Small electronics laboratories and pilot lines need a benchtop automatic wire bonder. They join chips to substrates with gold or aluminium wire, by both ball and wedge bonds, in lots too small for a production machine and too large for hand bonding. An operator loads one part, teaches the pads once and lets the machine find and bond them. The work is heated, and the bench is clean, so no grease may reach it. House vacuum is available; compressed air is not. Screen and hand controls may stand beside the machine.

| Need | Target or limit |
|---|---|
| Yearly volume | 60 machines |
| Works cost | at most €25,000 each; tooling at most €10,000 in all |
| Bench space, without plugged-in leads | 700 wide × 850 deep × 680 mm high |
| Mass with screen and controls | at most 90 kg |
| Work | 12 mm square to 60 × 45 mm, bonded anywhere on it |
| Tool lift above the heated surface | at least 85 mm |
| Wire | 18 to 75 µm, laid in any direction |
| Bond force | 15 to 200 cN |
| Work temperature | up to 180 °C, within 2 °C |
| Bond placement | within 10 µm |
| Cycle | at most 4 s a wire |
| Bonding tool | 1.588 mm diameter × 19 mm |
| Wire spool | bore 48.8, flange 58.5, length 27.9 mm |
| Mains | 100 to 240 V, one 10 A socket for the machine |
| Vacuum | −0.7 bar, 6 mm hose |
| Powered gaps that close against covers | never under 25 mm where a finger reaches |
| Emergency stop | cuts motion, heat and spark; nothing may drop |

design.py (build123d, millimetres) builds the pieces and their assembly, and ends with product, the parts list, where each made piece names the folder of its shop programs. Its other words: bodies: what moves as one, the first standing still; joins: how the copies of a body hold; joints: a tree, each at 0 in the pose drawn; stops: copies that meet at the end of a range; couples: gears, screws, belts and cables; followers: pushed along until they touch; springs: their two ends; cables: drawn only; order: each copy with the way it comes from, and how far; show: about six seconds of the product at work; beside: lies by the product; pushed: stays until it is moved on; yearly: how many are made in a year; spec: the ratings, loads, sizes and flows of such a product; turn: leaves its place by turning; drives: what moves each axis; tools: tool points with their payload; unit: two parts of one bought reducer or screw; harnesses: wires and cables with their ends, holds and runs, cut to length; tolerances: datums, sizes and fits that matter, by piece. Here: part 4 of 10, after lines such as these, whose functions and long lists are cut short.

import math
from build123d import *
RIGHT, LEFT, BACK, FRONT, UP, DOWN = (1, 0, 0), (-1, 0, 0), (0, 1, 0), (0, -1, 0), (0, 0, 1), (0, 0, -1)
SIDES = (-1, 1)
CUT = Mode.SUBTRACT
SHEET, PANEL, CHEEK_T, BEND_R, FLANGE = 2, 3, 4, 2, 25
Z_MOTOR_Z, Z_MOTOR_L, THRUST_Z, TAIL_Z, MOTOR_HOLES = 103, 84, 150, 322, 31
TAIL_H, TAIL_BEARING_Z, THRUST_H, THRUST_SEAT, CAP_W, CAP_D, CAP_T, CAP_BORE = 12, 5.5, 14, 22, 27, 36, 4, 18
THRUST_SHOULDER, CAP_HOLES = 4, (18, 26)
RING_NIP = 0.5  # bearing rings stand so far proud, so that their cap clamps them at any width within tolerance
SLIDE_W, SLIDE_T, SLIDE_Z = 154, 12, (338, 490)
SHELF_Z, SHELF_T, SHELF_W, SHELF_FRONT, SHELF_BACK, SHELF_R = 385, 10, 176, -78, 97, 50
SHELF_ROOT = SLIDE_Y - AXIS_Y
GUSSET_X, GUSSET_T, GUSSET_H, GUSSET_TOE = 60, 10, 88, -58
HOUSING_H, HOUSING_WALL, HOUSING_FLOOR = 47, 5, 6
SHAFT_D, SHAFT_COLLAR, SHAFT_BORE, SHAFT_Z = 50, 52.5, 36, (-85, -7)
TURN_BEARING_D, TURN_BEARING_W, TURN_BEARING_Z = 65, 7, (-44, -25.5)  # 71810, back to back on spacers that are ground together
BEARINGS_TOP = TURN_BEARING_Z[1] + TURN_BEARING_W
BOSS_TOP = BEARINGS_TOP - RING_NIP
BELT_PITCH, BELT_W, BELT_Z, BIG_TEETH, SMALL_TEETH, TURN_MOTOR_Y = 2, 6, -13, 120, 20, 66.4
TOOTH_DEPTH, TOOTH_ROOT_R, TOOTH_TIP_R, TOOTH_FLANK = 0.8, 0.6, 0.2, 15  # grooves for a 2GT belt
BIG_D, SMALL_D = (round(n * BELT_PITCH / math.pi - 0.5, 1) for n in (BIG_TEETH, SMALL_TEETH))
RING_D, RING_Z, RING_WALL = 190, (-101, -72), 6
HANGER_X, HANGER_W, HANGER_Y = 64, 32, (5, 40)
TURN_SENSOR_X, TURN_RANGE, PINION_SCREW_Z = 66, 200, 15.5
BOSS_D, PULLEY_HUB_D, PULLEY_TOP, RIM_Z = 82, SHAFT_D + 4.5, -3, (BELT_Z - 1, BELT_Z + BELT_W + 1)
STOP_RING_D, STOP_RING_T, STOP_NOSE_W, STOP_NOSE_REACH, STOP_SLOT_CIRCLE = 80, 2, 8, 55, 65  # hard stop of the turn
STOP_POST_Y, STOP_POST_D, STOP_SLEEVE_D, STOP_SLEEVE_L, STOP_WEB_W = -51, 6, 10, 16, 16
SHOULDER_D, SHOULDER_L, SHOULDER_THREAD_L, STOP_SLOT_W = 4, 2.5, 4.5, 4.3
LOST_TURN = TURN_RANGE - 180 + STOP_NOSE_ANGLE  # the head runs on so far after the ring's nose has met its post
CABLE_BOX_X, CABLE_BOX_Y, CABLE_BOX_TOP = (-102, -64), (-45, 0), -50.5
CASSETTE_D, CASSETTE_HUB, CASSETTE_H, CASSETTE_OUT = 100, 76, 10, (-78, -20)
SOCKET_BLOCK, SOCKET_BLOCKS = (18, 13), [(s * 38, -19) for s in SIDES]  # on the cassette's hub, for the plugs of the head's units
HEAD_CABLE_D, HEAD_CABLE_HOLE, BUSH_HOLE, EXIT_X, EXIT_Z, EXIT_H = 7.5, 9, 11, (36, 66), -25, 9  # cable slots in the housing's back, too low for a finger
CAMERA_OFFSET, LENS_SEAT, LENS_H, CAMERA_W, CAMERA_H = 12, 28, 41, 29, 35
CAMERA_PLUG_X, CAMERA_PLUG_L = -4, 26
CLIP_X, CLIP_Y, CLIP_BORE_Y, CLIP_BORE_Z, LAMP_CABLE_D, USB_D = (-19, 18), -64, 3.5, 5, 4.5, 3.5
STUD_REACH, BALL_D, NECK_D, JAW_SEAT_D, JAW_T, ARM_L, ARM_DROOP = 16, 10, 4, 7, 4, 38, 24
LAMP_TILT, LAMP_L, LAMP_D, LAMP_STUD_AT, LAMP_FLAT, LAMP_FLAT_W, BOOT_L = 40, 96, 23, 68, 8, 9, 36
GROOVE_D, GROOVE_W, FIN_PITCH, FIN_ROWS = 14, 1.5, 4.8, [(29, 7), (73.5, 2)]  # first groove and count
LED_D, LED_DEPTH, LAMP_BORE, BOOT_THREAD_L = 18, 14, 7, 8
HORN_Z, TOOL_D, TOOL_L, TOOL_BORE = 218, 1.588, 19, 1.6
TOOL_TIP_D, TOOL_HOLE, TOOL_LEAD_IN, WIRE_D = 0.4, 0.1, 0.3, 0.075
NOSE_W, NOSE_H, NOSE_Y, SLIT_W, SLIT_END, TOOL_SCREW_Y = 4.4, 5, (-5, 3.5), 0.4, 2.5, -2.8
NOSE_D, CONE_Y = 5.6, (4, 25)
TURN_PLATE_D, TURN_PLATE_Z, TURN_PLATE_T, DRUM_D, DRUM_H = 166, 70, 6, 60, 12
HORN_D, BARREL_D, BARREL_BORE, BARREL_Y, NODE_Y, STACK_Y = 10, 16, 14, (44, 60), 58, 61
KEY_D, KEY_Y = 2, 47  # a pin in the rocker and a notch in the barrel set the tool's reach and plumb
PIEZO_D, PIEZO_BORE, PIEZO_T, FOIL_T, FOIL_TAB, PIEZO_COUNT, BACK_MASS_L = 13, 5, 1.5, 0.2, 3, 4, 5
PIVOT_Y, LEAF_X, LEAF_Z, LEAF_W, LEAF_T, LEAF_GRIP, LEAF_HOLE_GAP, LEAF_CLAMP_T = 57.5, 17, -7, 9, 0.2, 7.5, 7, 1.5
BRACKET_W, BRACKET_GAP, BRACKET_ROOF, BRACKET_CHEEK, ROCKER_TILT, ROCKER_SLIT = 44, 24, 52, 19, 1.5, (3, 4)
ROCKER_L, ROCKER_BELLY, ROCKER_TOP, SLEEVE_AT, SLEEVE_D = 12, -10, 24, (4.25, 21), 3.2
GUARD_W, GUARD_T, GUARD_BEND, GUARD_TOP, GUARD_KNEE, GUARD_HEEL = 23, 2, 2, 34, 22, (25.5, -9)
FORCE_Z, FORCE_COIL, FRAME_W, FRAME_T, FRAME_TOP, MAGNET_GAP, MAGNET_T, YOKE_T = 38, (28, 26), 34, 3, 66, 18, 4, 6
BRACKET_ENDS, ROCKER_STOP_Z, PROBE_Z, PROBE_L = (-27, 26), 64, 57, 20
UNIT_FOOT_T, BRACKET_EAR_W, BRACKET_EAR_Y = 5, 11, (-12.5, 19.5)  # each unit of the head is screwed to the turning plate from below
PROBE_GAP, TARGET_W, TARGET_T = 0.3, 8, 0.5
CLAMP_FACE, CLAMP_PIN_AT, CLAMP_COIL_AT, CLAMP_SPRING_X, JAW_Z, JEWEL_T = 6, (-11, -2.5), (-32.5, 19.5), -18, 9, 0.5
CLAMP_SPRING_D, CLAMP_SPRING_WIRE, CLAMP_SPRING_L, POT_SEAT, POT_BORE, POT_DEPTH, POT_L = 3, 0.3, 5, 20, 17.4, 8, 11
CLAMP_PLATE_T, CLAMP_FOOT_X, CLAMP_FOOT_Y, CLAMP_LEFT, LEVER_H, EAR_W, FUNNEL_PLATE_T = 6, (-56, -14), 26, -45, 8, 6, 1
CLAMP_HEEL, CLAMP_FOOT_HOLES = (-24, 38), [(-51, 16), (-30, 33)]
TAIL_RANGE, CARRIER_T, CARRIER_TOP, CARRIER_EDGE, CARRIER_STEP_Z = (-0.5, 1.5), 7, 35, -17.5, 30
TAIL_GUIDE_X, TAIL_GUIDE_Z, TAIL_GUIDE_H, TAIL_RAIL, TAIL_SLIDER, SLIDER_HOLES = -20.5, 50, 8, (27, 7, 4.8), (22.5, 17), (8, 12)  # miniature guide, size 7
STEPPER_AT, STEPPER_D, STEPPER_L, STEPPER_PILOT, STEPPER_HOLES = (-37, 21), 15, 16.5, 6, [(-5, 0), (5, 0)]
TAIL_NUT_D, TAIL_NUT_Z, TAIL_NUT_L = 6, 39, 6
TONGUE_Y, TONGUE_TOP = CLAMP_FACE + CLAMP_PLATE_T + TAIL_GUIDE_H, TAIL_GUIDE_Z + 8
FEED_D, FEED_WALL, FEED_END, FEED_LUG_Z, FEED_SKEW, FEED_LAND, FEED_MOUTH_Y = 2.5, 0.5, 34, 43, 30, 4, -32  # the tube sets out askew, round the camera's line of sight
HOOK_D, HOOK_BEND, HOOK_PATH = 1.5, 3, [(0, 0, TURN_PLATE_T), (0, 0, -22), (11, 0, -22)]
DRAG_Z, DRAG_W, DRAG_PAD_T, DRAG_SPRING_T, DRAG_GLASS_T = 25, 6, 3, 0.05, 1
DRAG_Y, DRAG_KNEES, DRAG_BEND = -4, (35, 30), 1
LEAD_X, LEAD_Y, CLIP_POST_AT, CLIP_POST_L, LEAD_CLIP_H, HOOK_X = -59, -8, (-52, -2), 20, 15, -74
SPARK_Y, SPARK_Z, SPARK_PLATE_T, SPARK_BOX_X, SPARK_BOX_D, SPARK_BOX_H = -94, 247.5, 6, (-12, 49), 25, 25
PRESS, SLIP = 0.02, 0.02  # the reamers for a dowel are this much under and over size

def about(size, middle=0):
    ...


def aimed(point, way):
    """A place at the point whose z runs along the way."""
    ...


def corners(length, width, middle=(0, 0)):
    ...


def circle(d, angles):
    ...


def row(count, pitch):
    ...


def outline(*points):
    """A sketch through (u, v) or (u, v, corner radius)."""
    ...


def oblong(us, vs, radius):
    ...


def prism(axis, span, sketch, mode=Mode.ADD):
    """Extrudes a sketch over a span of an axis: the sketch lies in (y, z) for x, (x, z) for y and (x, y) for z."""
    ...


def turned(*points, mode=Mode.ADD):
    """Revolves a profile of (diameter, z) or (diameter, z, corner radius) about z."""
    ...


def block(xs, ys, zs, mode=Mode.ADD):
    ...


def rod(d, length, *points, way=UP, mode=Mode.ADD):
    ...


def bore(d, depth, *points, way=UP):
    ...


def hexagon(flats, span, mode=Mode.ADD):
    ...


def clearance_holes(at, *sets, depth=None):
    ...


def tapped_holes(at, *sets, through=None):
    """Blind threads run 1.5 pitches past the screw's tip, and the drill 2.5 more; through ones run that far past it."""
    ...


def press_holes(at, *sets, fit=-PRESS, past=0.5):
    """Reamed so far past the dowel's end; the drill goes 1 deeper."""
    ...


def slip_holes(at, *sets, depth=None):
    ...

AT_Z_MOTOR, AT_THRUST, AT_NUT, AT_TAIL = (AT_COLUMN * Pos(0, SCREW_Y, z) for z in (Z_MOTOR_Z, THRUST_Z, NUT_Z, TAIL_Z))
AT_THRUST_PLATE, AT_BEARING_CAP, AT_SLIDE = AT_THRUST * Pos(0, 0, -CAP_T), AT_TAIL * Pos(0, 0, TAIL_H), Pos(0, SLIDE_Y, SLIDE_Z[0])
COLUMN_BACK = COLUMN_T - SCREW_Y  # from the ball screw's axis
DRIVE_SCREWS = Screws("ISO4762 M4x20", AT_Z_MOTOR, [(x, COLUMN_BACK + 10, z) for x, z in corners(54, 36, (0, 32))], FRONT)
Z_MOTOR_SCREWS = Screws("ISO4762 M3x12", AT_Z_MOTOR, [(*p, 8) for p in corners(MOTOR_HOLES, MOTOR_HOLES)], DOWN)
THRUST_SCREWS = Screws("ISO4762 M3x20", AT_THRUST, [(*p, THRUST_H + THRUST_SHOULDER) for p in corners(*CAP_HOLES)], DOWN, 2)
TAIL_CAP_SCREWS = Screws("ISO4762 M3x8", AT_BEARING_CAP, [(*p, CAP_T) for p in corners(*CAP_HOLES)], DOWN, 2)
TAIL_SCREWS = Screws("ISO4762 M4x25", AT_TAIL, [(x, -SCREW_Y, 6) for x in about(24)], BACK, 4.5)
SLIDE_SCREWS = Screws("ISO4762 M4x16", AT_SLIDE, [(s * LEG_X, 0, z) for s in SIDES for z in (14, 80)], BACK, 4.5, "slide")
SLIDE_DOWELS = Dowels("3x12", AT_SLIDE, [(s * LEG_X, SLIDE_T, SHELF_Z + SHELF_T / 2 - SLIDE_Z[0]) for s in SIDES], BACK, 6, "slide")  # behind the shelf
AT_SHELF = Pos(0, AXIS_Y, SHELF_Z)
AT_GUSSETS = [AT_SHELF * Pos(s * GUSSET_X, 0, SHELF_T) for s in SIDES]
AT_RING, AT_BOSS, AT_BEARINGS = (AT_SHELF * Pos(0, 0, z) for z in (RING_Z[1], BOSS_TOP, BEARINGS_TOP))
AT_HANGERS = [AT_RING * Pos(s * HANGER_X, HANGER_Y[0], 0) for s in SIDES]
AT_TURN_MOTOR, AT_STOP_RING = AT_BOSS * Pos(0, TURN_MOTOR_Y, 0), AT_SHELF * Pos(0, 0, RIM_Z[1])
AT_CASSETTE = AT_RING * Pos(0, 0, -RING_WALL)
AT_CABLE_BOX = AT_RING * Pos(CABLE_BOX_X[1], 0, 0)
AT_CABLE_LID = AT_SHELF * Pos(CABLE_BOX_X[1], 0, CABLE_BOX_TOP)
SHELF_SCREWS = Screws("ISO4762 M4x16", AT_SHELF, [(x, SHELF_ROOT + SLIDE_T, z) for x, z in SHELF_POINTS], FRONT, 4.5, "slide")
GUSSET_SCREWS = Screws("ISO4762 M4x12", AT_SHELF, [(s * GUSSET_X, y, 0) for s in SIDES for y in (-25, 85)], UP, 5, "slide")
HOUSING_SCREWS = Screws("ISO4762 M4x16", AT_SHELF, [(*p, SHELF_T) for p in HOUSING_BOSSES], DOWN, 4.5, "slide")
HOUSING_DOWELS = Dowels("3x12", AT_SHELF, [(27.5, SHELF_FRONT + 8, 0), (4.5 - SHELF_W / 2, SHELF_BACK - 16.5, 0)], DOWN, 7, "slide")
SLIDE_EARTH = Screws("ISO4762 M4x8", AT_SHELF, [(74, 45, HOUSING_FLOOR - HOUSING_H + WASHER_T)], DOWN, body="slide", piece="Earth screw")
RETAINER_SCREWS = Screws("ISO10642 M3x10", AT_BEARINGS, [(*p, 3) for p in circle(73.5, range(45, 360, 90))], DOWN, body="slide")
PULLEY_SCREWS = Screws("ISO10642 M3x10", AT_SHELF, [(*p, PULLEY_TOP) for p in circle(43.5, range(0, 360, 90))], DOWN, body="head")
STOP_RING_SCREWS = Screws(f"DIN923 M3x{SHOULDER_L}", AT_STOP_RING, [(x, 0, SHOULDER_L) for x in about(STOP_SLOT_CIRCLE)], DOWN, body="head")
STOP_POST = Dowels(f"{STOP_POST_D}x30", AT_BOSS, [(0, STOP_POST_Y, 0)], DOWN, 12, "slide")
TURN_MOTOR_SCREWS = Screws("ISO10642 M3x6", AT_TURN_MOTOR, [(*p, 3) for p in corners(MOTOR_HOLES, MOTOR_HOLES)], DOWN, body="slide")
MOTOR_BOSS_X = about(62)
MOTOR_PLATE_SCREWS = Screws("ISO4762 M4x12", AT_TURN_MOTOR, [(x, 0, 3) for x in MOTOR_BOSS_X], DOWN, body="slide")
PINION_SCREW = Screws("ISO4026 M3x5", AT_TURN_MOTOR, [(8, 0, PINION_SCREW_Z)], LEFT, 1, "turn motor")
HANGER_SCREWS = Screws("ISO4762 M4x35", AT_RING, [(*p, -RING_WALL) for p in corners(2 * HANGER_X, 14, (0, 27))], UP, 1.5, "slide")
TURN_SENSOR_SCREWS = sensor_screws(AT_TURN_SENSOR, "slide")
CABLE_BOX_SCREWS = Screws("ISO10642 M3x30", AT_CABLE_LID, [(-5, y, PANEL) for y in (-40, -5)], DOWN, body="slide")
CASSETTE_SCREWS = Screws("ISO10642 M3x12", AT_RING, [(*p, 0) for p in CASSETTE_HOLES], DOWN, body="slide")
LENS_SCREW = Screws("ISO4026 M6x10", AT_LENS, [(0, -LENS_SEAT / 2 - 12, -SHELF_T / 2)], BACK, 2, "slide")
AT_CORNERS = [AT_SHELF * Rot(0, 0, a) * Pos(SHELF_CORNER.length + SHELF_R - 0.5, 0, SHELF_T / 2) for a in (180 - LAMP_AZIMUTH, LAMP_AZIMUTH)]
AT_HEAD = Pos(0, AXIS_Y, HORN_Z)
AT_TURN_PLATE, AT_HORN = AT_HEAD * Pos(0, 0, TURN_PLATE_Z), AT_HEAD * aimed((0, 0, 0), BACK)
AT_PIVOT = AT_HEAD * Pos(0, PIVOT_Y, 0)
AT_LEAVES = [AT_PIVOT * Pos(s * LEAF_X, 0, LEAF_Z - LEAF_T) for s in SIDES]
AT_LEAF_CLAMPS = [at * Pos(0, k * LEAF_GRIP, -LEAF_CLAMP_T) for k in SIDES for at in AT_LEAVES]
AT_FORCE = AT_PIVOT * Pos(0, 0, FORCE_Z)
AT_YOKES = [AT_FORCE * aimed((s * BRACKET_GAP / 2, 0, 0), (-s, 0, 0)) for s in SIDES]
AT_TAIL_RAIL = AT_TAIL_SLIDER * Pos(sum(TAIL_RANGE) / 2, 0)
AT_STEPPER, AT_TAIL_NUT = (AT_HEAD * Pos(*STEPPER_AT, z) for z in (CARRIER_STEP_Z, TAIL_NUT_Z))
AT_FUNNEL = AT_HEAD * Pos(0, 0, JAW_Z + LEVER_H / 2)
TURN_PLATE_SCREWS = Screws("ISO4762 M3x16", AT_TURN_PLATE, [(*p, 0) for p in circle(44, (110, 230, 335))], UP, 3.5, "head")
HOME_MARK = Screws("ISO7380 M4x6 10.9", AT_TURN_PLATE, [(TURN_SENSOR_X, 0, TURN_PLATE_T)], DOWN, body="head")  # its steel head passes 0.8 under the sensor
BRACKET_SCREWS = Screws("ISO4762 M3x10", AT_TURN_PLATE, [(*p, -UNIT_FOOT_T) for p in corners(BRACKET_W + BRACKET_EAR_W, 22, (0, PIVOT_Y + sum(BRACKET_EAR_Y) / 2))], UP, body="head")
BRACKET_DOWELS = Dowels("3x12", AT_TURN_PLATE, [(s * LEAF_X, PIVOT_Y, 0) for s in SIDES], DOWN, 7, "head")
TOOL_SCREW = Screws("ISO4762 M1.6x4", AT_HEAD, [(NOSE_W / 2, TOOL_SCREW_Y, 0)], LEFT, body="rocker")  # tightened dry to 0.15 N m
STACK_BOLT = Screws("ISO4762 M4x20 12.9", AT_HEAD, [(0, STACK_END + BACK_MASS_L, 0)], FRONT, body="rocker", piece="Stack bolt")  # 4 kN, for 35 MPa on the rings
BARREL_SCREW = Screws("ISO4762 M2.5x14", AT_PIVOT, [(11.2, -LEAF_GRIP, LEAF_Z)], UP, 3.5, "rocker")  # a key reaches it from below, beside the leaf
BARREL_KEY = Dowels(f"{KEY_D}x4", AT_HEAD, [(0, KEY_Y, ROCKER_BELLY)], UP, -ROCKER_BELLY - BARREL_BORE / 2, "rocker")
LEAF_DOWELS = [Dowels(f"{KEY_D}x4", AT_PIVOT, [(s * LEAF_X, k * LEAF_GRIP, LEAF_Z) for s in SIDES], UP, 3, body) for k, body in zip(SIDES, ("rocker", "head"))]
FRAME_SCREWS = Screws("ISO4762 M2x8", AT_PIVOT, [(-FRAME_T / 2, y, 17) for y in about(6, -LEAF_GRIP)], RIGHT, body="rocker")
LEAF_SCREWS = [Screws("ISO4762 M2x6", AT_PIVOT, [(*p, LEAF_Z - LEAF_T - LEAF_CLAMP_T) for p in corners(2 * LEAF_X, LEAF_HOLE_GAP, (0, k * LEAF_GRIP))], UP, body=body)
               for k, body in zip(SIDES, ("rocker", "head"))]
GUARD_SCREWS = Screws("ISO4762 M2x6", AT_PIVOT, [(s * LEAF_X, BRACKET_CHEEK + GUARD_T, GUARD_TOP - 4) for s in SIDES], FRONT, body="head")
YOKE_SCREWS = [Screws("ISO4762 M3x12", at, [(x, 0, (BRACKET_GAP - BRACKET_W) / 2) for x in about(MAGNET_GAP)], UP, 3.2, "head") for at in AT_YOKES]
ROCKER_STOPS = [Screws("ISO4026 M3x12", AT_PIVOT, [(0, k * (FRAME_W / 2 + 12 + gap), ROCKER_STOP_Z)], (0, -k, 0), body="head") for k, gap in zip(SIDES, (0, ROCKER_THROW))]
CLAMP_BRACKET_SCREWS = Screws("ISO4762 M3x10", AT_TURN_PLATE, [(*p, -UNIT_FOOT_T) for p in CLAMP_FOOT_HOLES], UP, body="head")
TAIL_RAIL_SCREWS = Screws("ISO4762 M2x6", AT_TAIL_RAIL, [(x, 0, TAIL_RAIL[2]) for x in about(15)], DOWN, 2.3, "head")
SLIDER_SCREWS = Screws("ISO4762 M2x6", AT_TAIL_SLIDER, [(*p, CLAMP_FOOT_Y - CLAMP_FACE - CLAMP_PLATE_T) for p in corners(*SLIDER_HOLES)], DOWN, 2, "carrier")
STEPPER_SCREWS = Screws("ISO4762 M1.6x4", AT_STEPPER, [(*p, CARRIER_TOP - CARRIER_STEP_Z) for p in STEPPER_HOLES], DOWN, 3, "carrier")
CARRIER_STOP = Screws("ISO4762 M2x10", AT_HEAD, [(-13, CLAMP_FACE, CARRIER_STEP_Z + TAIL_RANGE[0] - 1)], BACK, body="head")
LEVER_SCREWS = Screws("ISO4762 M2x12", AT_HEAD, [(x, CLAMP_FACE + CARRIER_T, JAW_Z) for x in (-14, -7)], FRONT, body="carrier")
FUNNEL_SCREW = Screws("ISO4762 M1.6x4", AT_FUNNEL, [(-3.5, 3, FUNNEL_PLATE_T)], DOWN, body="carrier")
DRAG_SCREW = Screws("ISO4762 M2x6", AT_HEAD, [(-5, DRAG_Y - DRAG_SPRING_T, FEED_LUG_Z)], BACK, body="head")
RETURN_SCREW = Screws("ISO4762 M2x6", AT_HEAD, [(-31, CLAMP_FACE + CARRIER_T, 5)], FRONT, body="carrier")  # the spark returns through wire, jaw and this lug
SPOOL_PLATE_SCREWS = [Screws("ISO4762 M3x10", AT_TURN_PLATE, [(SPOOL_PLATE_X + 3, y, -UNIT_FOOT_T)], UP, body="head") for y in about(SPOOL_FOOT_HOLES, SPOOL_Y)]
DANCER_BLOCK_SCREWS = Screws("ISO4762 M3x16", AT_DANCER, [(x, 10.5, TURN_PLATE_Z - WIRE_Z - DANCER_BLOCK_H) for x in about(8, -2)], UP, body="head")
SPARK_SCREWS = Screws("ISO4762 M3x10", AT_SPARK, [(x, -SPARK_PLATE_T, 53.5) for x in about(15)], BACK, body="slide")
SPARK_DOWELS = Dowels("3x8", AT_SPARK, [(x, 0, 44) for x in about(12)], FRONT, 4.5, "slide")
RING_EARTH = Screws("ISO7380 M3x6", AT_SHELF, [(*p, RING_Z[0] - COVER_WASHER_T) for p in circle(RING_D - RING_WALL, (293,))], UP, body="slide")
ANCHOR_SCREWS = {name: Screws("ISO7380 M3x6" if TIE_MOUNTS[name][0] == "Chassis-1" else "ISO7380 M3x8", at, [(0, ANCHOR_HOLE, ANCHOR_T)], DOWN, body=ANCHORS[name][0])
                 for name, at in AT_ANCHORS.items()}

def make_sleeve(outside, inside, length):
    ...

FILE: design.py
def make_drive_bracket():
    """The thrust plate's screws bear on the lug, and draw the outer rings of a pair of 708 bearings up against its shoulder."""
    seat = THRUST_Z - Z_MOTOR_Z
    top = seat + THRUST_H + THRUST_SHOULDER
    with BuildPart() as bracket:
        block(about(66), (COLUMN_BACK, COLUMN_BACK + 10), (0, top))
        block(about(42), (COLUMN_BACK, 21), (0, 8))
        block(about(CAP_W), (COLUMN_BACK, CAP_D / 2), (seat + RING_NIP, top))
        bore(THRUST_SEAT, seat + THRUST_H)  # one bore in line for the NEMA 17 pilot and the bearings
        bore(CAP_BORE, top)
        clearance_holes(AT_Z_MOTOR, DRIVE_SCREWS, Z_MOTOR_SCREWS, THRUST_SCREWS)
    return bracket.part


def cap_blank():
    with BuildPart() as blank:
        prism("z", (0, CAP_T), oblong(about(CAP_W), about(CAP_D), 3))
        bore(CAP_BORE, CAP_T)
    return blank.part


def make_bearing_cap():
    with BuildPart() as cap:
        add(cap_blank())
        clearance_holes(AT_BEARING_CAP, TAIL_CAP_SCREWS)
    return cap.part


def make_thrust_plate():
    with BuildPart() as plate:  # carries the slide's weight
        add(cap_blank())
        tapped_holes(AT_THRUST_PLATE, THRUST_SCREWS, through=1)
    return plate.part


def make_thrust_spacer():
    return make_sleeve(12, 8.1, 5)


def make_tail_block():
    with BuildPart() as tail:
        prism("z", (0, TAIL_H), outline((-18, COLUMN_BACK), (18, COLUMN_BACK), (18, 18, 5), (-18, 18, 5)))
        bore(19, 7, (0, 0, TAIL_H), way=DOWN)  # the 626 bearing floats by 0.5 each way
        bore(15, TAIL_H)
        tapped_holes(AT_TAIL, TAIL_SCREWS, TAIL_CAP_SCREWS)
    return tail.part


def make_motor_case(length):
    """NEMA 17 frame."""
    with BuildPart() as case:
        block(about(42), about(42), (-length, 0))
        chamfer(case.edges().filter_by(Axis.Z), 4)
        rod(21.95, 2)
        bore(5.06, 18, (0, 0, 2), way=DOWN)
        bore(3, 5, *[(*p, 0) for p in corners(MOTOR_HOLES, MOTOR_HOLES)], way=DOWN)
    return case.part


def make_motor_shaft(length):
    with BuildPart() as shaft:
        rod(5, length + 16, (0, 0, -16))
        block((2, 3), about(5), (4, length), CUT)
    return shaft.part


def make_coupling():
    with BuildPart() as coupling:
        turned((5, 0), (19, 0), (19, 8), (16, 8), (16, 16), (19, 16), (19, 24), (6, 24), (6, 12), (5, 12))
    return coupling.part


def make_slide_plate():
    with BuildPart() as plate:
        block(about(SLIDE_W), (0, SLIDE_T), (0, SLIDE_Z[1] - SLIDE_Z[0]))
        clearance_holes(AT_SLIDE, SLIDE_SCREWS, SHELF_SCREWS)
        slip_holes(AT_SLIDE, SLIDE_DOWELS, depth=SLIDE_T)
        tapped_holes(AT_SLIDE, ANCHOR_SCREWS["head slide"], ANCHOR_SCREWS["turn slide"])
    return plate.part


# ---------------------------------------------------------------- rotary unit, camera and lamps


def shelf_outline(*back):
    half = SHELF_W / 2
    return outline((-half, SHELF_FRONT, SHELF_R), (half, SHELF_FRONT, SHELF_R), (half, SHELF_BACK, 7), *back, (-half, SHELF_BACK, 7))

def make_shelf():
    tongue = [(SLIDE_W / 2, SHELF_BACK, 3.5), (SLIDE_W / 2, SHELF_ROOT)]
    with BuildPart() as shelf:
        prism("z", (0, SHELF_T), shelf_outline(*tongue, *[(-x, *rest) for x, *rest in reversed(tongue)]))
        bore(LENS_SEAT, SHELF_T, (0, -CAMERA_OFFSET, 0))
        bore(6.6, -SHELF_FRONT - CAMERA_OFFSET - LENS_SEAT / 2 - 12, (0, SHELF_FRONT, SHELF_T / 2), way=BACK)
        for at in (AT_SHELF.inverse() * corner for corner in AT_CORNERS):  # flats and threads for the lamps' ball studs
            with Locations(at * Rot(0, -90, 0)):
                Box(SHELF_T, 20, 2, align=(Align.CENTER, Align.CENTER, Align.MAX), mode=CUT)
                bore(4, 7)
                bore(3.3, 9)
        clearance_holes(AT_SHELF, GUSSET_SCREWS, HOUSING_SCREWS)
        tapped_holes(AT_SHELF, SHELF_SCREWS, LENS_SCREW)
        slip_holes(AT_SHELF, HOUSING_DOWELS, depth=SHELF_T)
    return shelf.part


def make_gusset():
    with BuildPart() as gusset:
        prism("x", about(GUSSET_T), outline((GUSSET_TOE, 0), (SHELF_ROOT, 0), (SHELF_ROOT, GUSSET_H), (SHELF_ROOT - 10, GUSSET_H), (GUSSET_TOE, 3)))
        prism("x", about(GUSSET_T), outline((-14, 13, 5), (SHELF_ROOT - 16, 13, 6), (SHELF_ROOT - 16, GUSSET_H - 15, 6)), CUT)
        tapped_holes(AT_GUSSETS[0], SHELF_SCREWS, GUSSET_SCREWS)
    return gusset.part


def make_rotary_housing():
    floor, wall = HOUSING_FLOOR - HOUSING_H, SHELF_W / 2 - HOUSING_WALL
    ledge = wall - 10
    side = [(wall, SHELF_FRONT + 15, 35), (wall, 78, 5.5), (ledge, 78, 4), (ledge, SHELF_BACK - HOUSING_WALL, 5.5)]
    room = outline(*side, *[(-x, y, r) for x, y, r in reversed(side)])
    with BuildSketch() as well:  # round the bearings' boss; a web to the front wall carries the stop post
        add(room)
        Circle(BOSS_D / 2, mode=CUT)
        Rectangle(STOP_WEB_W, -SHELF_FRONT, align=(Align.CENTER, Align.MAX), mode=CUT)
        fillet(well.vertices().filter_by_position(Axis.X, *about(STOP_WEB_W + 1)), 10.5)
    with BuildPart() as housing:
        prism("z", (-HOUSING_H, 0), shelf_outline())
        prism("z", (BOSS_TOP, 0), room, CUT)
        prism("z", (floor, BOSS_TOP), well.sketch, CUT)
        rod(14, BOSS_TOP - floor, *[(x, TURN_MOTOR_Y, floor) for x in MOTOR_BOSS_X])
        bore(TURN_BEARING_D, HOUSING_H, (0, 0, TURN_BEARING_Z[0]))
        bore(TURN_BEARING_D - 4, 1 - TURN_BEARING_Z[0], way=DOWN)
        bore(SHAFT_COLLAR + 0.5, HOUSING_H, way=DOWN)  # gap seal that keeps the grease from the work
        bore(HEAD_CABLE_HOLE, HOUSING_FLOOR, (*CASSETTE_OUT, -HOUSING_H))
        bore(6, HOUSING_FLOOR, (TURN_SENSOR_X, HANGER_Y[0] - 4, -HOUSING_H))
        for s in SIDES:
            prism("y", (SHELF_BACK - HOUSING_WALL, SHELF_BACK), oblong([s * x for x in EXIT_X], about(EXIT_H, EXIT_Z), 3.5), CUT)
        tapped_holes(AT_SHELF, HOUSING_SCREWS, RETAINER_SCREWS, MOTOR_PLATE_SCREWS)
        tapped_holes(AT_SHELF, HANGER_SCREWS, SLIDE_EARTH, through=1)
        press_holes(AT_SHELF, STOP_POST, HOUSING_DOWELS)
    return housing.part


def make_rotary_shaft():
    low, high = SHAFT_Z
    with BuildPart() as shaft:
        turned((SHAFT_BORE, low), (SHAFT_COLLAR - 1, low), (SHAFT_COLLAR, low + 0.5), (SHAFT_COLLAR, TURN_BEARING_Z[0]), (SHAFT_D, TURN_BEARING_Z[0]),
               (SHAFT_D, high - 1), (SHAFT_D - 1, high), (SHAFT_BORE, high))
        tapped_holes(AT_SHELF, PULLEY_SCREWS, TURN_PLATE_SCREWS)
    return shaft.part


SPACER_Z = TURN_BEARING_Z[0] + TURN_BEARING_W
SPACER_L = TURN_BEARING_Z[1] - SPACER_Z


def make_inner_spacer():
    return make_sleeve(PULLEY_HUB_D, SHAFT_D + 0.1, SPACER_L)


def make_outer_spacer():
    return make_sleeve(TURN_BEARING_D - 0.1, TURN_BEARING_D - 4.5, SPACER_L)


def make_bearing_retainer():
    with BuildPart() as retainer:
        rod(84, 3)
        bore(TURN_BEARING_D - 4, 3)
        clearance_holes(AT_BEARINGS, RETAINER_SCREWS)
    return retainer.part


def tooth_corners(d, count):
    """(x, y, radius) round a 2GT pulley: each groove has flared flanks, a round root and rounded tips."""
    flank = math.radians(TOOTH_FLANK)
    apex = TOOTH_DEPTH - TOOTH_ROOT_R + TOOTH_ROOT_R / math.sin(flank)
    mouth = math.degrees(2 * apex * math.tan(flank) / d)
    groove = ((d, -mouth, TOOTH_TIP_R), (d - 2 * apex, 0, TOOTH_ROOT_R), (d, mouth, TOOTH_TIP_R))
    return [(*circle(across, [360 * k / count + turn])[0], radius) for k in range(count) for across, turn, radius in groove]


def pulley_teeth(d, count):
    with BuildSketch() as wheel:
        Polygon(*[p[:2] for p in tooth_corners(d, count)], align=None)
        fillet(wheel.vertices().sort_by_distance((0, 0, 0))[:count], TOOTH_ROOT_R)
        fillet(wheel.vertices().sort_by_distance((0, 0, 0))[-2 * count:], TOOTH_TIP_R)
    return wheel.sketch


def make_head_pulley():
    web, top = SHAFT_Z[1] + RING_NIP - BEARINGS_TOP, PULLEY_TOP - BEARINGS_TOP
    with BuildPart() as pulley:  # its hub clamps the inner rings, and so preloads the bearings
        rod(PULLEY_HUB_D, top)
        prism("z", [z - BEARINGS_TOP for z in RIM_Z], pulley_teeth(BIG_D, BIG_TEETH))
        bore(SHAFT_D + 0.04, web)
        bore(SHAFT_BORE - 2, top)
        clearance_holes(AT_BEARINGS, PULLEY_SCREWS)
        tapped_holes(AT_BEARINGS, STOP_RING_SCREWS, through=RIM_Z[1] - RIM_Z[0])
    return pulley.part


def make_stop_ring():
    """Rides on the head pulley until its nose meets the post; the head then runs on to the ends of the slots, so that it turns more than once but can't wind up its flat cable."""
    sweep_angle = LOST_TURN - math.degrees((STOP_SLOT_W - SHOULDER_D) / STOP_SLOT_CIRCLE)
    with BuildPart() as ring:
        with BuildSketch() as blank:
            Circle(STOP_RING_D / 2)
            Rectangle(STOP_NOSE_W, STOP_NOSE_REACH, align=(Align.CENTER, Align.MIN))
            fillet(blank.vertices().filter_by_position(Axis.Y, 1, STOP_NOSE_REACH + 1), 2)
            Circle((PULLEY_HUB_D + 0.3) / 2, mode=CUT)
            for middle in (0, 180):
                SlotArc(CenterArc((0, 0), STOP_SLOT_CIRCLE / 2, middle - sweep_angle, 2 * sweep_angle, mode=Mode.PRIVATE), STOP_SLOT_W, mode=CUT)
        extrude(amount=STOP_RING_T, dir=UP)
    return ring.part


def make_motor_pulley():
    rim = BELT_Z - BOSS_TOP - 0.5
    with BuildPart() as pulley:
        rod(16, 1.5, (0, 0, rim), way=DOWN)
        prism("z", (rim, rim + BELT_W + 1), pulley_teeth(SMALL_D, SMALL_TEETH))
        rod(16, 5.5, (0, 0, rim + BELT_W + 1))
        bore(5, 20)
        tapped_holes(AT_TURN_MOTOR, PINION_SCREW, through=1)
    return pulley.part


def make_belt():
    lean = math.degrees(math.asin((BIG_D - SMALL_D) / 2 / TURN_MOTOR_Y))
    with BuildPart() as belt:  # drawn without its teeth
        with BuildSketch():
            for grow, mode in ((1.3, Mode.ADD), (0, CUT)):
                big = circle(BIG_D + grow, (lean, 270, 180 - lean))
                small = [(x, y + TURN_MOTOR_Y) for x, y in circle(SMALL_D + grow, (180 - lean, 90, lean))]
                with BuildLine():
                    ThreePointArc(*big)
                    Line(big[2], small[0])
                    ThreePointArc(*small)
                    Line(small[2], big[0])
                make_face(mode=mode)
        extrude(amount=BELT_W, dir=UP)
    return belt.part


def make_motor_plate():
    with BuildPart() as plate:
        prism("z", (0, 3), oblong(about(78), about(42), 4))
        bore(22.2, 3)
        for x in MOTOR_BOSS_X:  # slots for tensioning the belt
            prism("z", (0, 3), oblong(about(4.5, x), about(8), 2.2), CUT)
        clearance_holes(AT_TURN_MOTOR, TURN_MOTOR_SCREWS)
    return plate.part


def make_ring_hanger():
    with BuildPart() as hanger:
        prism("z", (0, -HOUSING_H - RING_Z[1]), oblong(about(HANGER_W), (0, HANGER_Y[1] - HANGER_Y[0]), 2))
        clearance_holes(AT_HANGERS[1], HANGER_SCREWS)
        tapped_holes(AT_HANGERS[1], TURN_SENSOR_SCREWS)
    return hanger.part


def make_guard_ring():
    height, inside = RING_Z[1] - RING_Z[0], RING_D - 2 * RING_WALL
    with BuildPart() as ring:
        turned((SHAFT_COLLAR + 3, 0), (RING_D - 1, 0), (RING_D, -0.5), (RING_D, -height), (inside, -height), (inside, -RING_WALL, 1), (SHAFT_COLLAR + 3, -RING_WALL))
        block(about(40), (SPARK_Y - 2, SPARK_Y), (-height, 0), CUT)  # flat for the spark unit
        bore(12, RING_WALL, (TURN_SENSOR_X, HANGER_Y[0] - 4, 0), way=DOWN)
        bore(HEAD_CABLE_HOLE, RING_WALL, (*CASSETTE_OUT, 0), way=DOWN)
        clearance_holes(AT_RING, HANGER_SCREWS, CASSETTE_SCREWS)
        tapped_holes(AT_RING, CABLE_BOX_SCREWS, SPARK_SCREWS, through=2)
        tapped_holes(AT_RING, RING_EARTH)
        slip_holes(AT_RING, SPARK_DOWELS, depth=RING_WALL)
    return ring.part


def make_cassette():
    x, y = CASSETTE_OUT
    with BuildPart() as case:
        rod(CASSETTE_D, CASSETTE_H, way=DOWN)
        prism("z", (-CASSETTE_H, 0), oblong((x - 5, 0), about(14, y), 5))
        bore(CASSETTE_HUB + 0.2, CASSETTE_H, way=DOWN)
        tapped_holes(AT_CASSETTE, CASSETTE_SCREWS, through=1)
    return case.part


def cable_box_outline():
    return oblong((CABLE_BOX_X[0] - CABLE_BOX_X[1], 0), CABLE_BOX_Y, 5)


def make_cable_box():
    height = CABLE_BOX_TOP - RING_Z[1]
    with BuildPart() as box:
        prism("z", (0, height), cable_box_outline())
        prism("z", (2, height), oblong((CABLE_BOX_X[0] - CABLE_BOX_X[1] + 2.5, -2.5), (-36, -9), 4.5), CUT)
        bore(HEAD_CABLE_HOLE, 2, (CASSETTE_OUT[0] - CABLE_BOX_X[1], CASSETTE_OUT[1], 0))
        clearance_holes(AT_CABLE_BOX, CABLE_BOX_SCREWS)
    return box.part


def make_cable_box_lid():
    with BuildPart() as lid:
        prism("z", (0, PANEL), cable_box_outline())
        bore(BUSH_HOLE, PANEL, (CASSETTE_OUT[0] - CABLE_BOX_X[1], CASSETTE_OUT[1], 0))
        clearance_holes(AT_CABLE_LID, CABLE_BOX_SCREWS)
    return lid.part


def make_cable_bush():
    with BuildPart() as bush:  # as stretched on its cables
        turned((HEAD_CABLE_D, -1.5), (BUSH_HOLE + 3, -1.5), (BUSH_HOLE + 3, 0), (BUSH_HOLE - 0.05, 0), (BUSH_HOLE - 0.05, PANEL), (HEAD_CABLE_D, PANEL))
    return bush.part


def make_lens():
    with BuildPart() as lens:  # its top is a C-mount, 25.4 x 0.794
        turned((0, -8), (20, -8), (20, -SHELF_T), (LENS_SEAT - 0.03, -SHELF_T), (LENS_SEAT - 0.03, 0), (31, 0), (31, 18), (29, 19), (29, 30), (30, 31),
               (30, LENS_H), (25.4, LENS_H), (25.4, LENS_H + 4), (0, LENS_H + 4))
        for way in circle(2, (-95, -70, -45)):  # screws that lock its rings
            rod(3.5, 16.5, (0, 0, LENS_H - 3.5), way=(*way, 0))
    return lens.part


def make_camera():
    """Finds the patterns before bonding starts, with the turn at 0, where its sight is free."""
    with BuildPart() as camera:
        prism("z", (0, CAMERA_H), oblong(about(CAMERA_W), about(CAMERA_W), 2))
        bore(25.4, 6)
        bore(2.5, 3, *[(x, -CAMERA_W / 2, 19) for x in row(3, 7)], *[(x, -CAMERA_W / 2, 32) for x in (-7, 0)], way=BACK)
        rod(7, 4, (9, 0, CAMERA_H))  # trigger socket
        block(about(7, CAMERA_PLUG_X), about(2), (CAMERA_H - 6, CAMERA_H), CUT)  # micro USB
    return camera.part


def make_camera_plug():
    with BuildPart() as plug:
        block(about(7), about(2.04), (-6, 0))  # over its latch springs
        prism("y", about(7), outline((-5, 0), (5, 0), (5, 10), (6.5, 11), (6.5, 17, 2), (3, CAMERA_PLUG_L), (-3, CAMERA_PLUG_L), (-6.5, 17, 2), (-6.5, 11), (-5, 10)))
    return plug.part


def make_cable_clip():
    with BuildPart() as clip:
        prism("x", about(10), outline((-9, 0), (9, 0), (9, 9.5, 3), (-9, 9.5, 3)))
        bore(LAMP_CABLE_D, 10, *[(-5, s * CLIP_BORE_Y, CLIP_BORE_Z) for s in SIDES], way=RIGHT)
    return clip.part


def make_ball_stud():
    with BuildPart() as stud:
        turned((0, -5), (4, -5), (4, 0), (7, 0), (7, 4), (NECK_D, 7), (NECK_D, STUD_REACH), (0, STUD_REACH))
        hexagon(8, (0, 3))
        with Locations((0, 0, STUD_REACH)):
            Sphere(BALL_D / 2)
    return stud.part


def make_arm_jaw():
    with BuildPart() as jaw:
        with BuildSketch():
            SlotCenterToCenter(ARM_L, 13)
        extrude(amount=JAW_T)
        bore(JAW_SEAT_D, JAW_T, *[(x, 0, 0) for x in about(ARM_L)])
        bore(3.4, JAW_T)
    return jaw.part


def make_lamp_body():
    with BuildPart() as lamp:
        turned((LED_D, 0), (LAMP_D - 1, 0), (LAMP_D, 0.5), (LAMP_D, 50), (20, LAMP_STUD_AT + 5), (16, LAMP_STUD_AT + 15), (14.5, LAMP_L),
               (LAMP_BORE, LAMP_L), (LAMP_BORE, LED_DEPTH), (LED_D, LED_DEPTH))
        bore(8, BOOT_THREAD_L, (0, 0, LAMP_L), way=DOWN)  # M8 x 1 for the boot
        for z in [first + k * FIN_PITCH for first, count in FIN_ROWS for k in range(count)]:  # cooling grooves
            turned((GROOVE_D, z), (LAMP_D + 1, z), (LAMP_D + 1, z + GROOVE_W), (GROOVE_D, z + GROOVE_W), mode=CUT)
        block((-LAMP_D, -LAMP_FLAT), about(LAMP_D), about(LAMP_FLAT_W, LAMP_STUD_AT), CUT)
        bore(4, LAMP_FLAT, (-LAMP_FLAT, 0, LAMP_STUD_AT), way=RIGHT)
    return lamp.part


def make_lamp_boot():
    with BuildPart() as boot:
        turned((LAMP_CABLE_D, -6), (8, -6), (8, 0), (12, 0), (12, 14), (10.5, 16), (8, BOOT_L), (LAMP_CABLE_D, BOOT_L))
    return boot.part


# ---------------------------------------------------------------- bond head


def socket_block(at, play=0):
    return oblong(*[about(size + 2 * play, middle) for size, middle in zip(SOCKET_BLOCK, at)], 2.5 + play)


def make_cassette_hub():
    with BuildPart() as hub:  # its two socket blocks reach through the turning plate, which drives it by them
        turned((DRUM_D + 0.1, 0), (CASSETTE_HUB, 0), (CASSETTE_HUB, DRUM_H), (DRUM_D + 0.1, DRUM_H))
        for at in SOCKET_BLOCKS:
            prism("z", (-TURN_PLATE_T, 2), socket_block(at))
    return hub.part


def make_turning_plate():
    top, seat = TURN_PLATE_T + DRUM_H, SHELF_Z + SHAFT_Z[0] - HORN_Z - TURN_PLATE_Z
    with BuildPart() as plate:  # its drum carries the hub of the flat-cable cassette
        turned((SHAFT_BORE - 2, 0), (TURN_PLATE_D, 0), (TURN_PLATE_D, TURN_PLATE_T), (DRUM_D, TURN_PLATE_T), (DRUM_D, top),
               (SHAFT_COLLAR + 0.03, top), (SHAFT_COLLAR + 0.03, seat), (SHAFT_BORE - 2, seat))
        bore(3, TURN_PLATE_T, (*CLIP_POST_AT, 0))
        for at in SOCKET_BLOCKS:
            prism("z", (0, TURN_PLATE_T), socket_block(at, 0.1), CUT)
        bore(HOOK_D + 0.05, TURN_PLATE_T, (HOOK_X, LEAD_Y, 0))
        clearance_holes(AT_TURN_PLATE, TURN_PLATE_SCREWS)
        tapped_holes(AT_TURN_PLATE, HOME_MARK, BRACKET_SCREWS, SPOOL_PLATE_SCREWS[1], CLAMP_BRACKET_SCREWS, DANCER_BLOCK_SCREWS, through=2)
        tapped_holes(AT_TURN_PLATE, SPOOL_PLATE_SCREWS[0])
        slip_holes(AT_TURN_PLATE, BRACKET_DOWELS, depth=TURN_PLATE_T)
    return plate.part


def make_head_bracket():
    leg, cheek, (front, back) = about(12, LEAF_GRIP), BRACKET_CHEEK, BRACKET_ENDS
    with BuildPart() as bracket:
        prism("x", about(BRACKET_W), outline((leg[0], LEAF_Z), (leg[1], LEAF_Z), (leg[1], 14, 6), (cheek, 24), (cheek, BRACKET_ROOF, 5.5), (back, BRACKET_ROOF), (back, TURN_PLATE_Z),
                                             (front, TURN_PLATE_Z), (front, BRACKET_ROOF), (-cheek, BRACKET_ROOF, 5.5), (-cheek, 24), (leg[0], 24, 5.5)))
        block(about(BRACKET_W + 2 * BRACKET_EAR_W), BRACKET_EAR_Y, (TURN_PLATE_Z - UNIT_FOOT_T, TURN_PLATE_Z))
        block(about(BRACKET_GAP), about(60), (LEAF_Z, BRACKET_ROOF), CUT)
        prism("z", (BRACKET_ROOF, TURN_PLATE_Z), oblong(about(BRACKET_GAP), (-19.5, 20), 4), CUT)
        bore(4, 9, (0, front, PROBE_Z), way=BACK)  # M4 x 0.5 for the touchdown probe
        clearance_holes(AT_PIVOT, BRACKET_SCREWS, *YOKE_SCREWS)
        tapped_holes(AT_PIVOT, LEAF_SCREWS[1], GUARD_SCREWS, *ROCKER_STOPS)
        press_holes(AT_PIVOT, BRACKET_DOWELS)
        press_holes(AT_PIVOT, LEAF_DOWELS[1], fit=SLIP)
    return bracket.part


def make_stack_guard():
    t, r, face, (heel, floor) = GUARD_T, GUARD_BEND, BRACKET_CHEEK, GUARD_HEEL
    slant = math.atan2(heel - face, GUARD_KNEE - floor)
    side = [(GUARD_W / 2, floor - t), (GUARD_W / 2, GUARD_TOP - 8, 1), (BRACKET_W / 2, GUARD_TOP - 8, 2), (BRACKET_W / 2, GUARD_TOP, 2)]
    with BuildPart() as guard:  # keeps fingers and the stage's heat from the piezo rings
        prism("x", about(BRACKET_W), outline((face, GUARD_TOP), (face, GUARD_KNEE, r + t), (heel, floor, r), (0, floor), (0, floor - t),
                                             (heel + t * math.tan(math.pi / 4 + slant / 2), floor - t, r + t), (face + t, GUARD_KNEE + t * math.tan(slant / 2), r), (face + t, GUARD_TOP)))
        prism("y", (0, 2 * heel), outline(*side, *[(-x, *rest) for x, *rest in reversed(side)]), Mode.INTERSECT)
        clearance_holes(AT_PIVOT, GUARD_SCREWS)
    return guard.part


def make_horn():
    """One wavelength at 63.3 kHz with its stack and tool, and a gain of 3.6; the nodes lie 20 and 59 behind the tool, and the barrel's flange is on the second."""
    front, back = BARREL_Y
    with BuildPart() as horn:
        turned((0, NOSE_Y[0]), (NOSE_D, NOSE_Y[0]), (NOSE_D, CONE_Y[0]), (HORN_D, CONE_Y[1]), (HORN_D, NODE_Y), (BARREL_BORE, NODE_Y), (BARREL_BORE, front), (BARREL_D, front), (BARREL_D, back),
               (PIEZO_D, back), (PIEZO_D, STACK_Y), (0, STACK_Y))
        for s in SIDES:  # flats of the nose
            block(about(8), (s * NOSE_H / 2, s * 4), NOSE_Y, CUT)
            block((s * NOSE_W / 2, s * 4), about(8), NOSE_Y, CUT)
        bore(TOOL_BORE, 6, (0, -3, 0), way=BACK)  # bond horn: bore 1.6 with a slit clamp
        with Locations(aimed((0, NOSE_H / 2, 0), FRONT)):  # lead-in for the tool
            Cone(TOOL_BORE / 2 + TOOL_LEAD_IN, TOOL_BORE / 2, TOOL_LEAD_IN, align=(Align.CENTER, Align.CENTER, Align.MIN), mode=CUT)
        block(about(KEY_D + SLIP), (BARREL_BORE / 2 - 1, BARREL_D), (front, KEY_Y + KEY_D / 2), CUT)  # notch for the rocker's pin
        block(about(SLIT_W), about(6), (NOSE_Y[0], SLIT_END), CUT)
        tapped_holes(AT_HORN, TOOL_SCREW, through=1)
        clearance_holes(AT_HORN, TOOL_SCREW, depth=NOSE_W / 2)
        tapped_holes(AT_HORN, STACK_BOLT)
    return horn.part


def make_electrode_foil():
    with BuildPart() as foil:
        rod(PIEZO_D, FOIL_T)
        block(about(2.5), (-PIEZO_D / 2 - FOIL_TAB, 0), (0, FOIL_T))  # solder tab
        bore(PIEZO_BORE, FOIL_T)
    return foil.part


def make_back_mass():
    return make_sleeve(PIEZO_D, 4.2, BACK_MASS_L)


def make_capillary():
    with BuildPart() as tool:  # bond tool 1.588 x 19
        turned((0.75, 0), (TOOL_D, 0), (TOOL_D, 2.6 - TOOL_L), (TOOL_TIP_D, -TOOL_L), (TOOL_HOLE, -TOOL_L), (0.75, 3.5 - TOOL_L))
    return tool.part


def make_rocker():
    half, wing, span = BRACKET_W / 2, ROCKER_SLIT[0], about(ROCKER_L, -LEAF_GRIP)
    with BuildPart() as rocker:
        prism("y", span, outline((-half, LEAF_Z), (-8, LEAF_Z, 1.6), (-5, ROCKER_BELLY), (5, ROCKER_BELLY), (8, LEAF_Z, 1.6), (half, LEAF_Z), (half, wing), (15.5, wing), (15.5, 12), (7, 12, 1.6),
                                 (7, ROCKER_TOP), (FRAME_T / 2, ROCKER_TOP), (FRAME_T / 2, 12, 1.6), (-9, 12), (-14, wing, 2), (-half, wing)))
        bore(BARREL_D, 14, (0, span[0] - 1, 0), way=BACK)
        bore(SLEEVE_D, ROCKER_L, (SLEEVE_AT[0], span[0], SLEEVE_AT[1]), way=BACK)  # the transducer's leads are held here
        block((0, half), span, ROCKER_SLIT, CUT)  # clamping slit
        tapped_holes(AT_PIVOT, BARREL_SCREW, FRAME_SCREWS, through=4)
        clearance_holes(AT_PIVOT, BARREL_SCREW, depth=7)
        tapped_holes(AT_PIVOT, LEAF_SCREWS[0])
        press_holes(AT_PIVOT, BARREL_KEY, LEAF_DOWELS[0], fit=SLIP)  # these small pins are set with retaining compound
    return rocker.part


def make_leaf():
    with BuildPart() as leaf:
        block(about(LEAF_W), about(2 * LEAF_GRIP + 12), (0, LEAF_T))
        clearance_holes(AT_LEAVES[0], *LEAF_SCREWS)
        slip_holes(AT_LEAVES[0], *LEAF_DOWELS)
    return leaf.part


def make_leaf_clamp():
    with BuildPart() as clamp:
        block(about(LEAF_W), about(12), (0, LEAF_CLAMP_T))
        bore(KEY_D + 0.1, LEAF_CLAMP_T)
        clearance_holes(AT_LEAF_CLAMPS[0], LEAF_SCREWS[0])
    return clamp.part


def make_coil_frame():
    half, top, foot, sill = FRAME_W / 2, FRAME_TOP - FORCE_Z, 13.7 - FORCE_Z, -FORCE_COIL[1] / 2 - 3
    with BuildPart() as frame:
        prism("x", about(FRAME_T), outline((-LEAF_GRIP - 6, foot), (-LEAF_GRIP + 6, foot), (3, sill, 3), (half, sill, 5), (half, top), (-half, top), (-half, sill)))
        prism("x", about(FRAME_T), oblong(about(FORCE_COIL[0] + 0.1), about(FORCE_COIL[1] + 0.1), 8), CUT)
        prism("x", about(FRAME_T), oblong(about(FRAME_W - 10), (-sill, top - 3), 3), CUT)
        clearance_holes(AT_FORCE, FRAME_SCREWS)
    return frame.part


def make_probe_target():
    with BuildPart() as target:  # the eddy current probe needs metal before it, and the coil frame is laminate
        prism("z", (0, TARGET_T), oblong(about(TARGET_W), about(TARGET_W), 1))
    return target.part


def make_force_coil():
    with BuildPart() as coil:
        prism("x", about(FRAME_T), oblong(about(FORCE_COIL[0]), about(FORCE_COIL[1]), 8))
        prism("x", about(FRAME_T), oblong(about(FORCE_COIL[0] - 14), about(FORCE_COIL[1] - 14), 1), CUT)
    return coil.part


def make_yoke():
    with BuildPart() as yoke:
        prism("z", (0, YOKE_T), oblong(about(32), about(24), 2))
        tapped_holes(AT_YOKES[0], YOKE_SCREWS[0], through=2)
    return yoke.part

def make_clamp_bracket():
    plate, foot = (CLAMP_FACE, CLAMP_FACE + CLAMP_PLATE_T), (TURN_PLATE_Z - UNIT_FOOT_T, TURN_PLATE_Z)
    left, right = CLAMP_FOOT_X
    sill, leg = CARRIER_TOP + TAIL_RANGE[1], CARRIER_EDGE + 1.5  # the carrier's upper stop, and the edge beside it
    lugs = [corner for z in (DRAG_Z, FEED_LUG_Z) for corner in ((-3, z - 3, 3.2), (3, z - 3), (3, z + 3), (-3, z + 3, 3.2))]
    with BuildPart() as bracket:
        prism("y", plate, outline((leg, DRAG_Z - 3, 2), *lugs[1:], (-3, 50), (right, 61, 4), (right, foot[1]), (left, foot[1]), (left, foot[0]), (-27, foot[0], 3.2), (-27, 57, 3.2),
                                  (CLAMP_LEFT, 50), (CLAMP_LEFT, sill), (leg, sill, 3.2)))
        block(CLAMP_FOOT_X, (CLAMP_FACE, CLAMP_FOOT_Y), foot)
        block((left, CLAMP_HEEL[0]), (CLAMP_FOOT_Y, CLAMP_HEEL[1]), foot)
        block((CLAMP_LEFT, STEPPER_AT[0] + 6), (CLAMP_FACE, CLAMP_FOOT_Y), (TAIL_NUT_Z, TAIL_NUT_Z + TAIL_NUT_L))  # ledge for the lead screw's nut
        bore(TAIL_NUT_D - PRESS, TAIL_NUT_L, (*STEPPER_AT, TAIL_NUT_Z))
        block((-8, 3), (DRAG_Y, plate[1]), about(6, FEED_LUG_Z))  # lug for the feed tube
        bore(FEED_D + 0.1, 6, (0, 0, FEED_LUG_Z - 3))
        block((-8, 3), (DRAG_GLASS_T, plate[1]), about(DRAG_W, DRAG_Z))  # anvil of the wire tensioner
        tapped_holes(AT_HEAD, DRAG_SCREW)
        clearance_holes(AT_HEAD, CLAMP_BRACKET_SCREWS)
        tapped_holes(AT_HEAD, TAIL_RAIL_SCREWS, CARRIER_STOP, through=3)
    return bracket.part


def make_clamp_carrier():
    """Lifts the wire clamp to tear the wire, and lowers it to feed a new tail under a wedge."""
    back, tongue = CLAMP_FACE + CARRIER_T, about(TAIL_SLIDER[1], TAIL_GUIDE_X)
    with BuildPart() as carrier:
        prism("y", (CLAMP_FACE, back), outline((-3, 5), (-3, 19), (CARRIER_EDGE, 19, 3.2), (CARRIER_EDGE, CARRIER_TOP, 3), (CLAMP_LEFT, CARRIER_TOP), (CLAMP_LEFT, 14),
                                               (-39, 8, 4), (-39, 3), (-33, -1), (-27, -1), (-24, 5, 4)))
        block((CLAMP_LEFT, tongue[1]), (back, CLAMP_FOOT_Y), (CARRIER_STEP_Z, CARRIER_TOP))  # the stepper hangs under this step
        block(tongue, (TONGUE_Y, CLAMP_FOOT_Y), (CARRIER_TOP, TONGUE_TOP))
        bore(STEPPER_PILOT, 1.2, (*STEPPER_AT, CARRIER_STEP_Z))
        bore(3.8, CARRIER_TOP - CARRIER_STEP_Z, (*STEPPER_AT, CARRIER_STEP_Z))
        bore(POT_SEAT, CARRIER_T, (CLAMP_COIL_AT[0], CLAMP_FACE, CLAMP_COIL_AT[1]), way=BACK)
        clearance_holes(AT_HEAD, LEVER_SCREWS, SLIDER_SCREWS, STEPPER_SCREWS)
        tapped_holes(AT_HEAD, RETURN_SCREW, through=2)
    return carrier.part


def tail_rail_section(play=0):
    half, top = TAIL_RAIL[1] / 2 + play, TAIL_RAIL[2] + play
    side = [(half, 0), (half, 2.8 + play), (half - 0.5, 3.1 + play), (half - 0.5, 3.7 - play), (half, 4 - play), (half, top)]
    return outline(*side, *[(-u, v) for u, v in reversed(side)])


def make_tail_rail():
    with BuildPart() as rail:
        prism("x", about(TAIL_RAIL[0]), tail_rail_section())
        clearance_holes(AT_TAIL_RAIL, TAIL_RAIL_SCREWS)
    return rail.part


def make_tail_slider():
    length, width = TAIL_SLIDER
    with BuildPart() as slider:
        block(about(13.5), about(width), (1.5, TAIL_GUIDE_H))
        block(about(length), about(width - 0.5), (1.5, TAIL_GUIDE_H - 0.3))  # end caps with wipers
        prism("x", about(length), tail_rail_section(0.02), CUT)
        bore(2, 2.5, *[(*p, TAIL_GUIDE_H) for p in corners(*SLIDER_HOLES)], way=DOWN)
    return slider.part


def make_stepper():
    with BuildPart() as motor:
        turned((0, -STEPPER_L), (STEPPER_D, -STEPPER_L, 0.5), (STEPPER_D, 0), (STEPPER_PILOT - 0.05, 0), (STEPPER_PILOT - 0.05, 1), (2.06, 1), (2.06, -14), (0, -14))
        tapped_holes(AT_STEPPER, STEPPER_SCREWS, through=0.6)
    return motor.part


def make_tail_screw():
    with BuildPart() as screw:
        turned((0, -14), (2, -14), (2, 2), (3, 2), (3, 17.5), (2, 18), (0, 18))
    return screw.part


def make_tail_nut():
    with BuildPart() as nut:
        turned((3.06, -1), (8, -1), (8, 0), (TAIL_NUT_D, 0), (TAIL_NUT_D, TAIL_NUT_L - 0.5), (TAIL_NUT_D - 0.4, TAIL_NUT_L), (3.06, TAIL_NUT_L))
    return nut.part


def make_funnel_plate():
    with BuildPart() as plate:
        prism("z", (0, FUNNEL_PLATE_T), oblong((-6, 2.5), (-2.5, CLAMP_FACE), 1))
        bore(2.1, FUNNEL_PLATE_T)
        clearance_holes(AT_FUNNEL, FUNNEL_SCREW)
    return plate.part
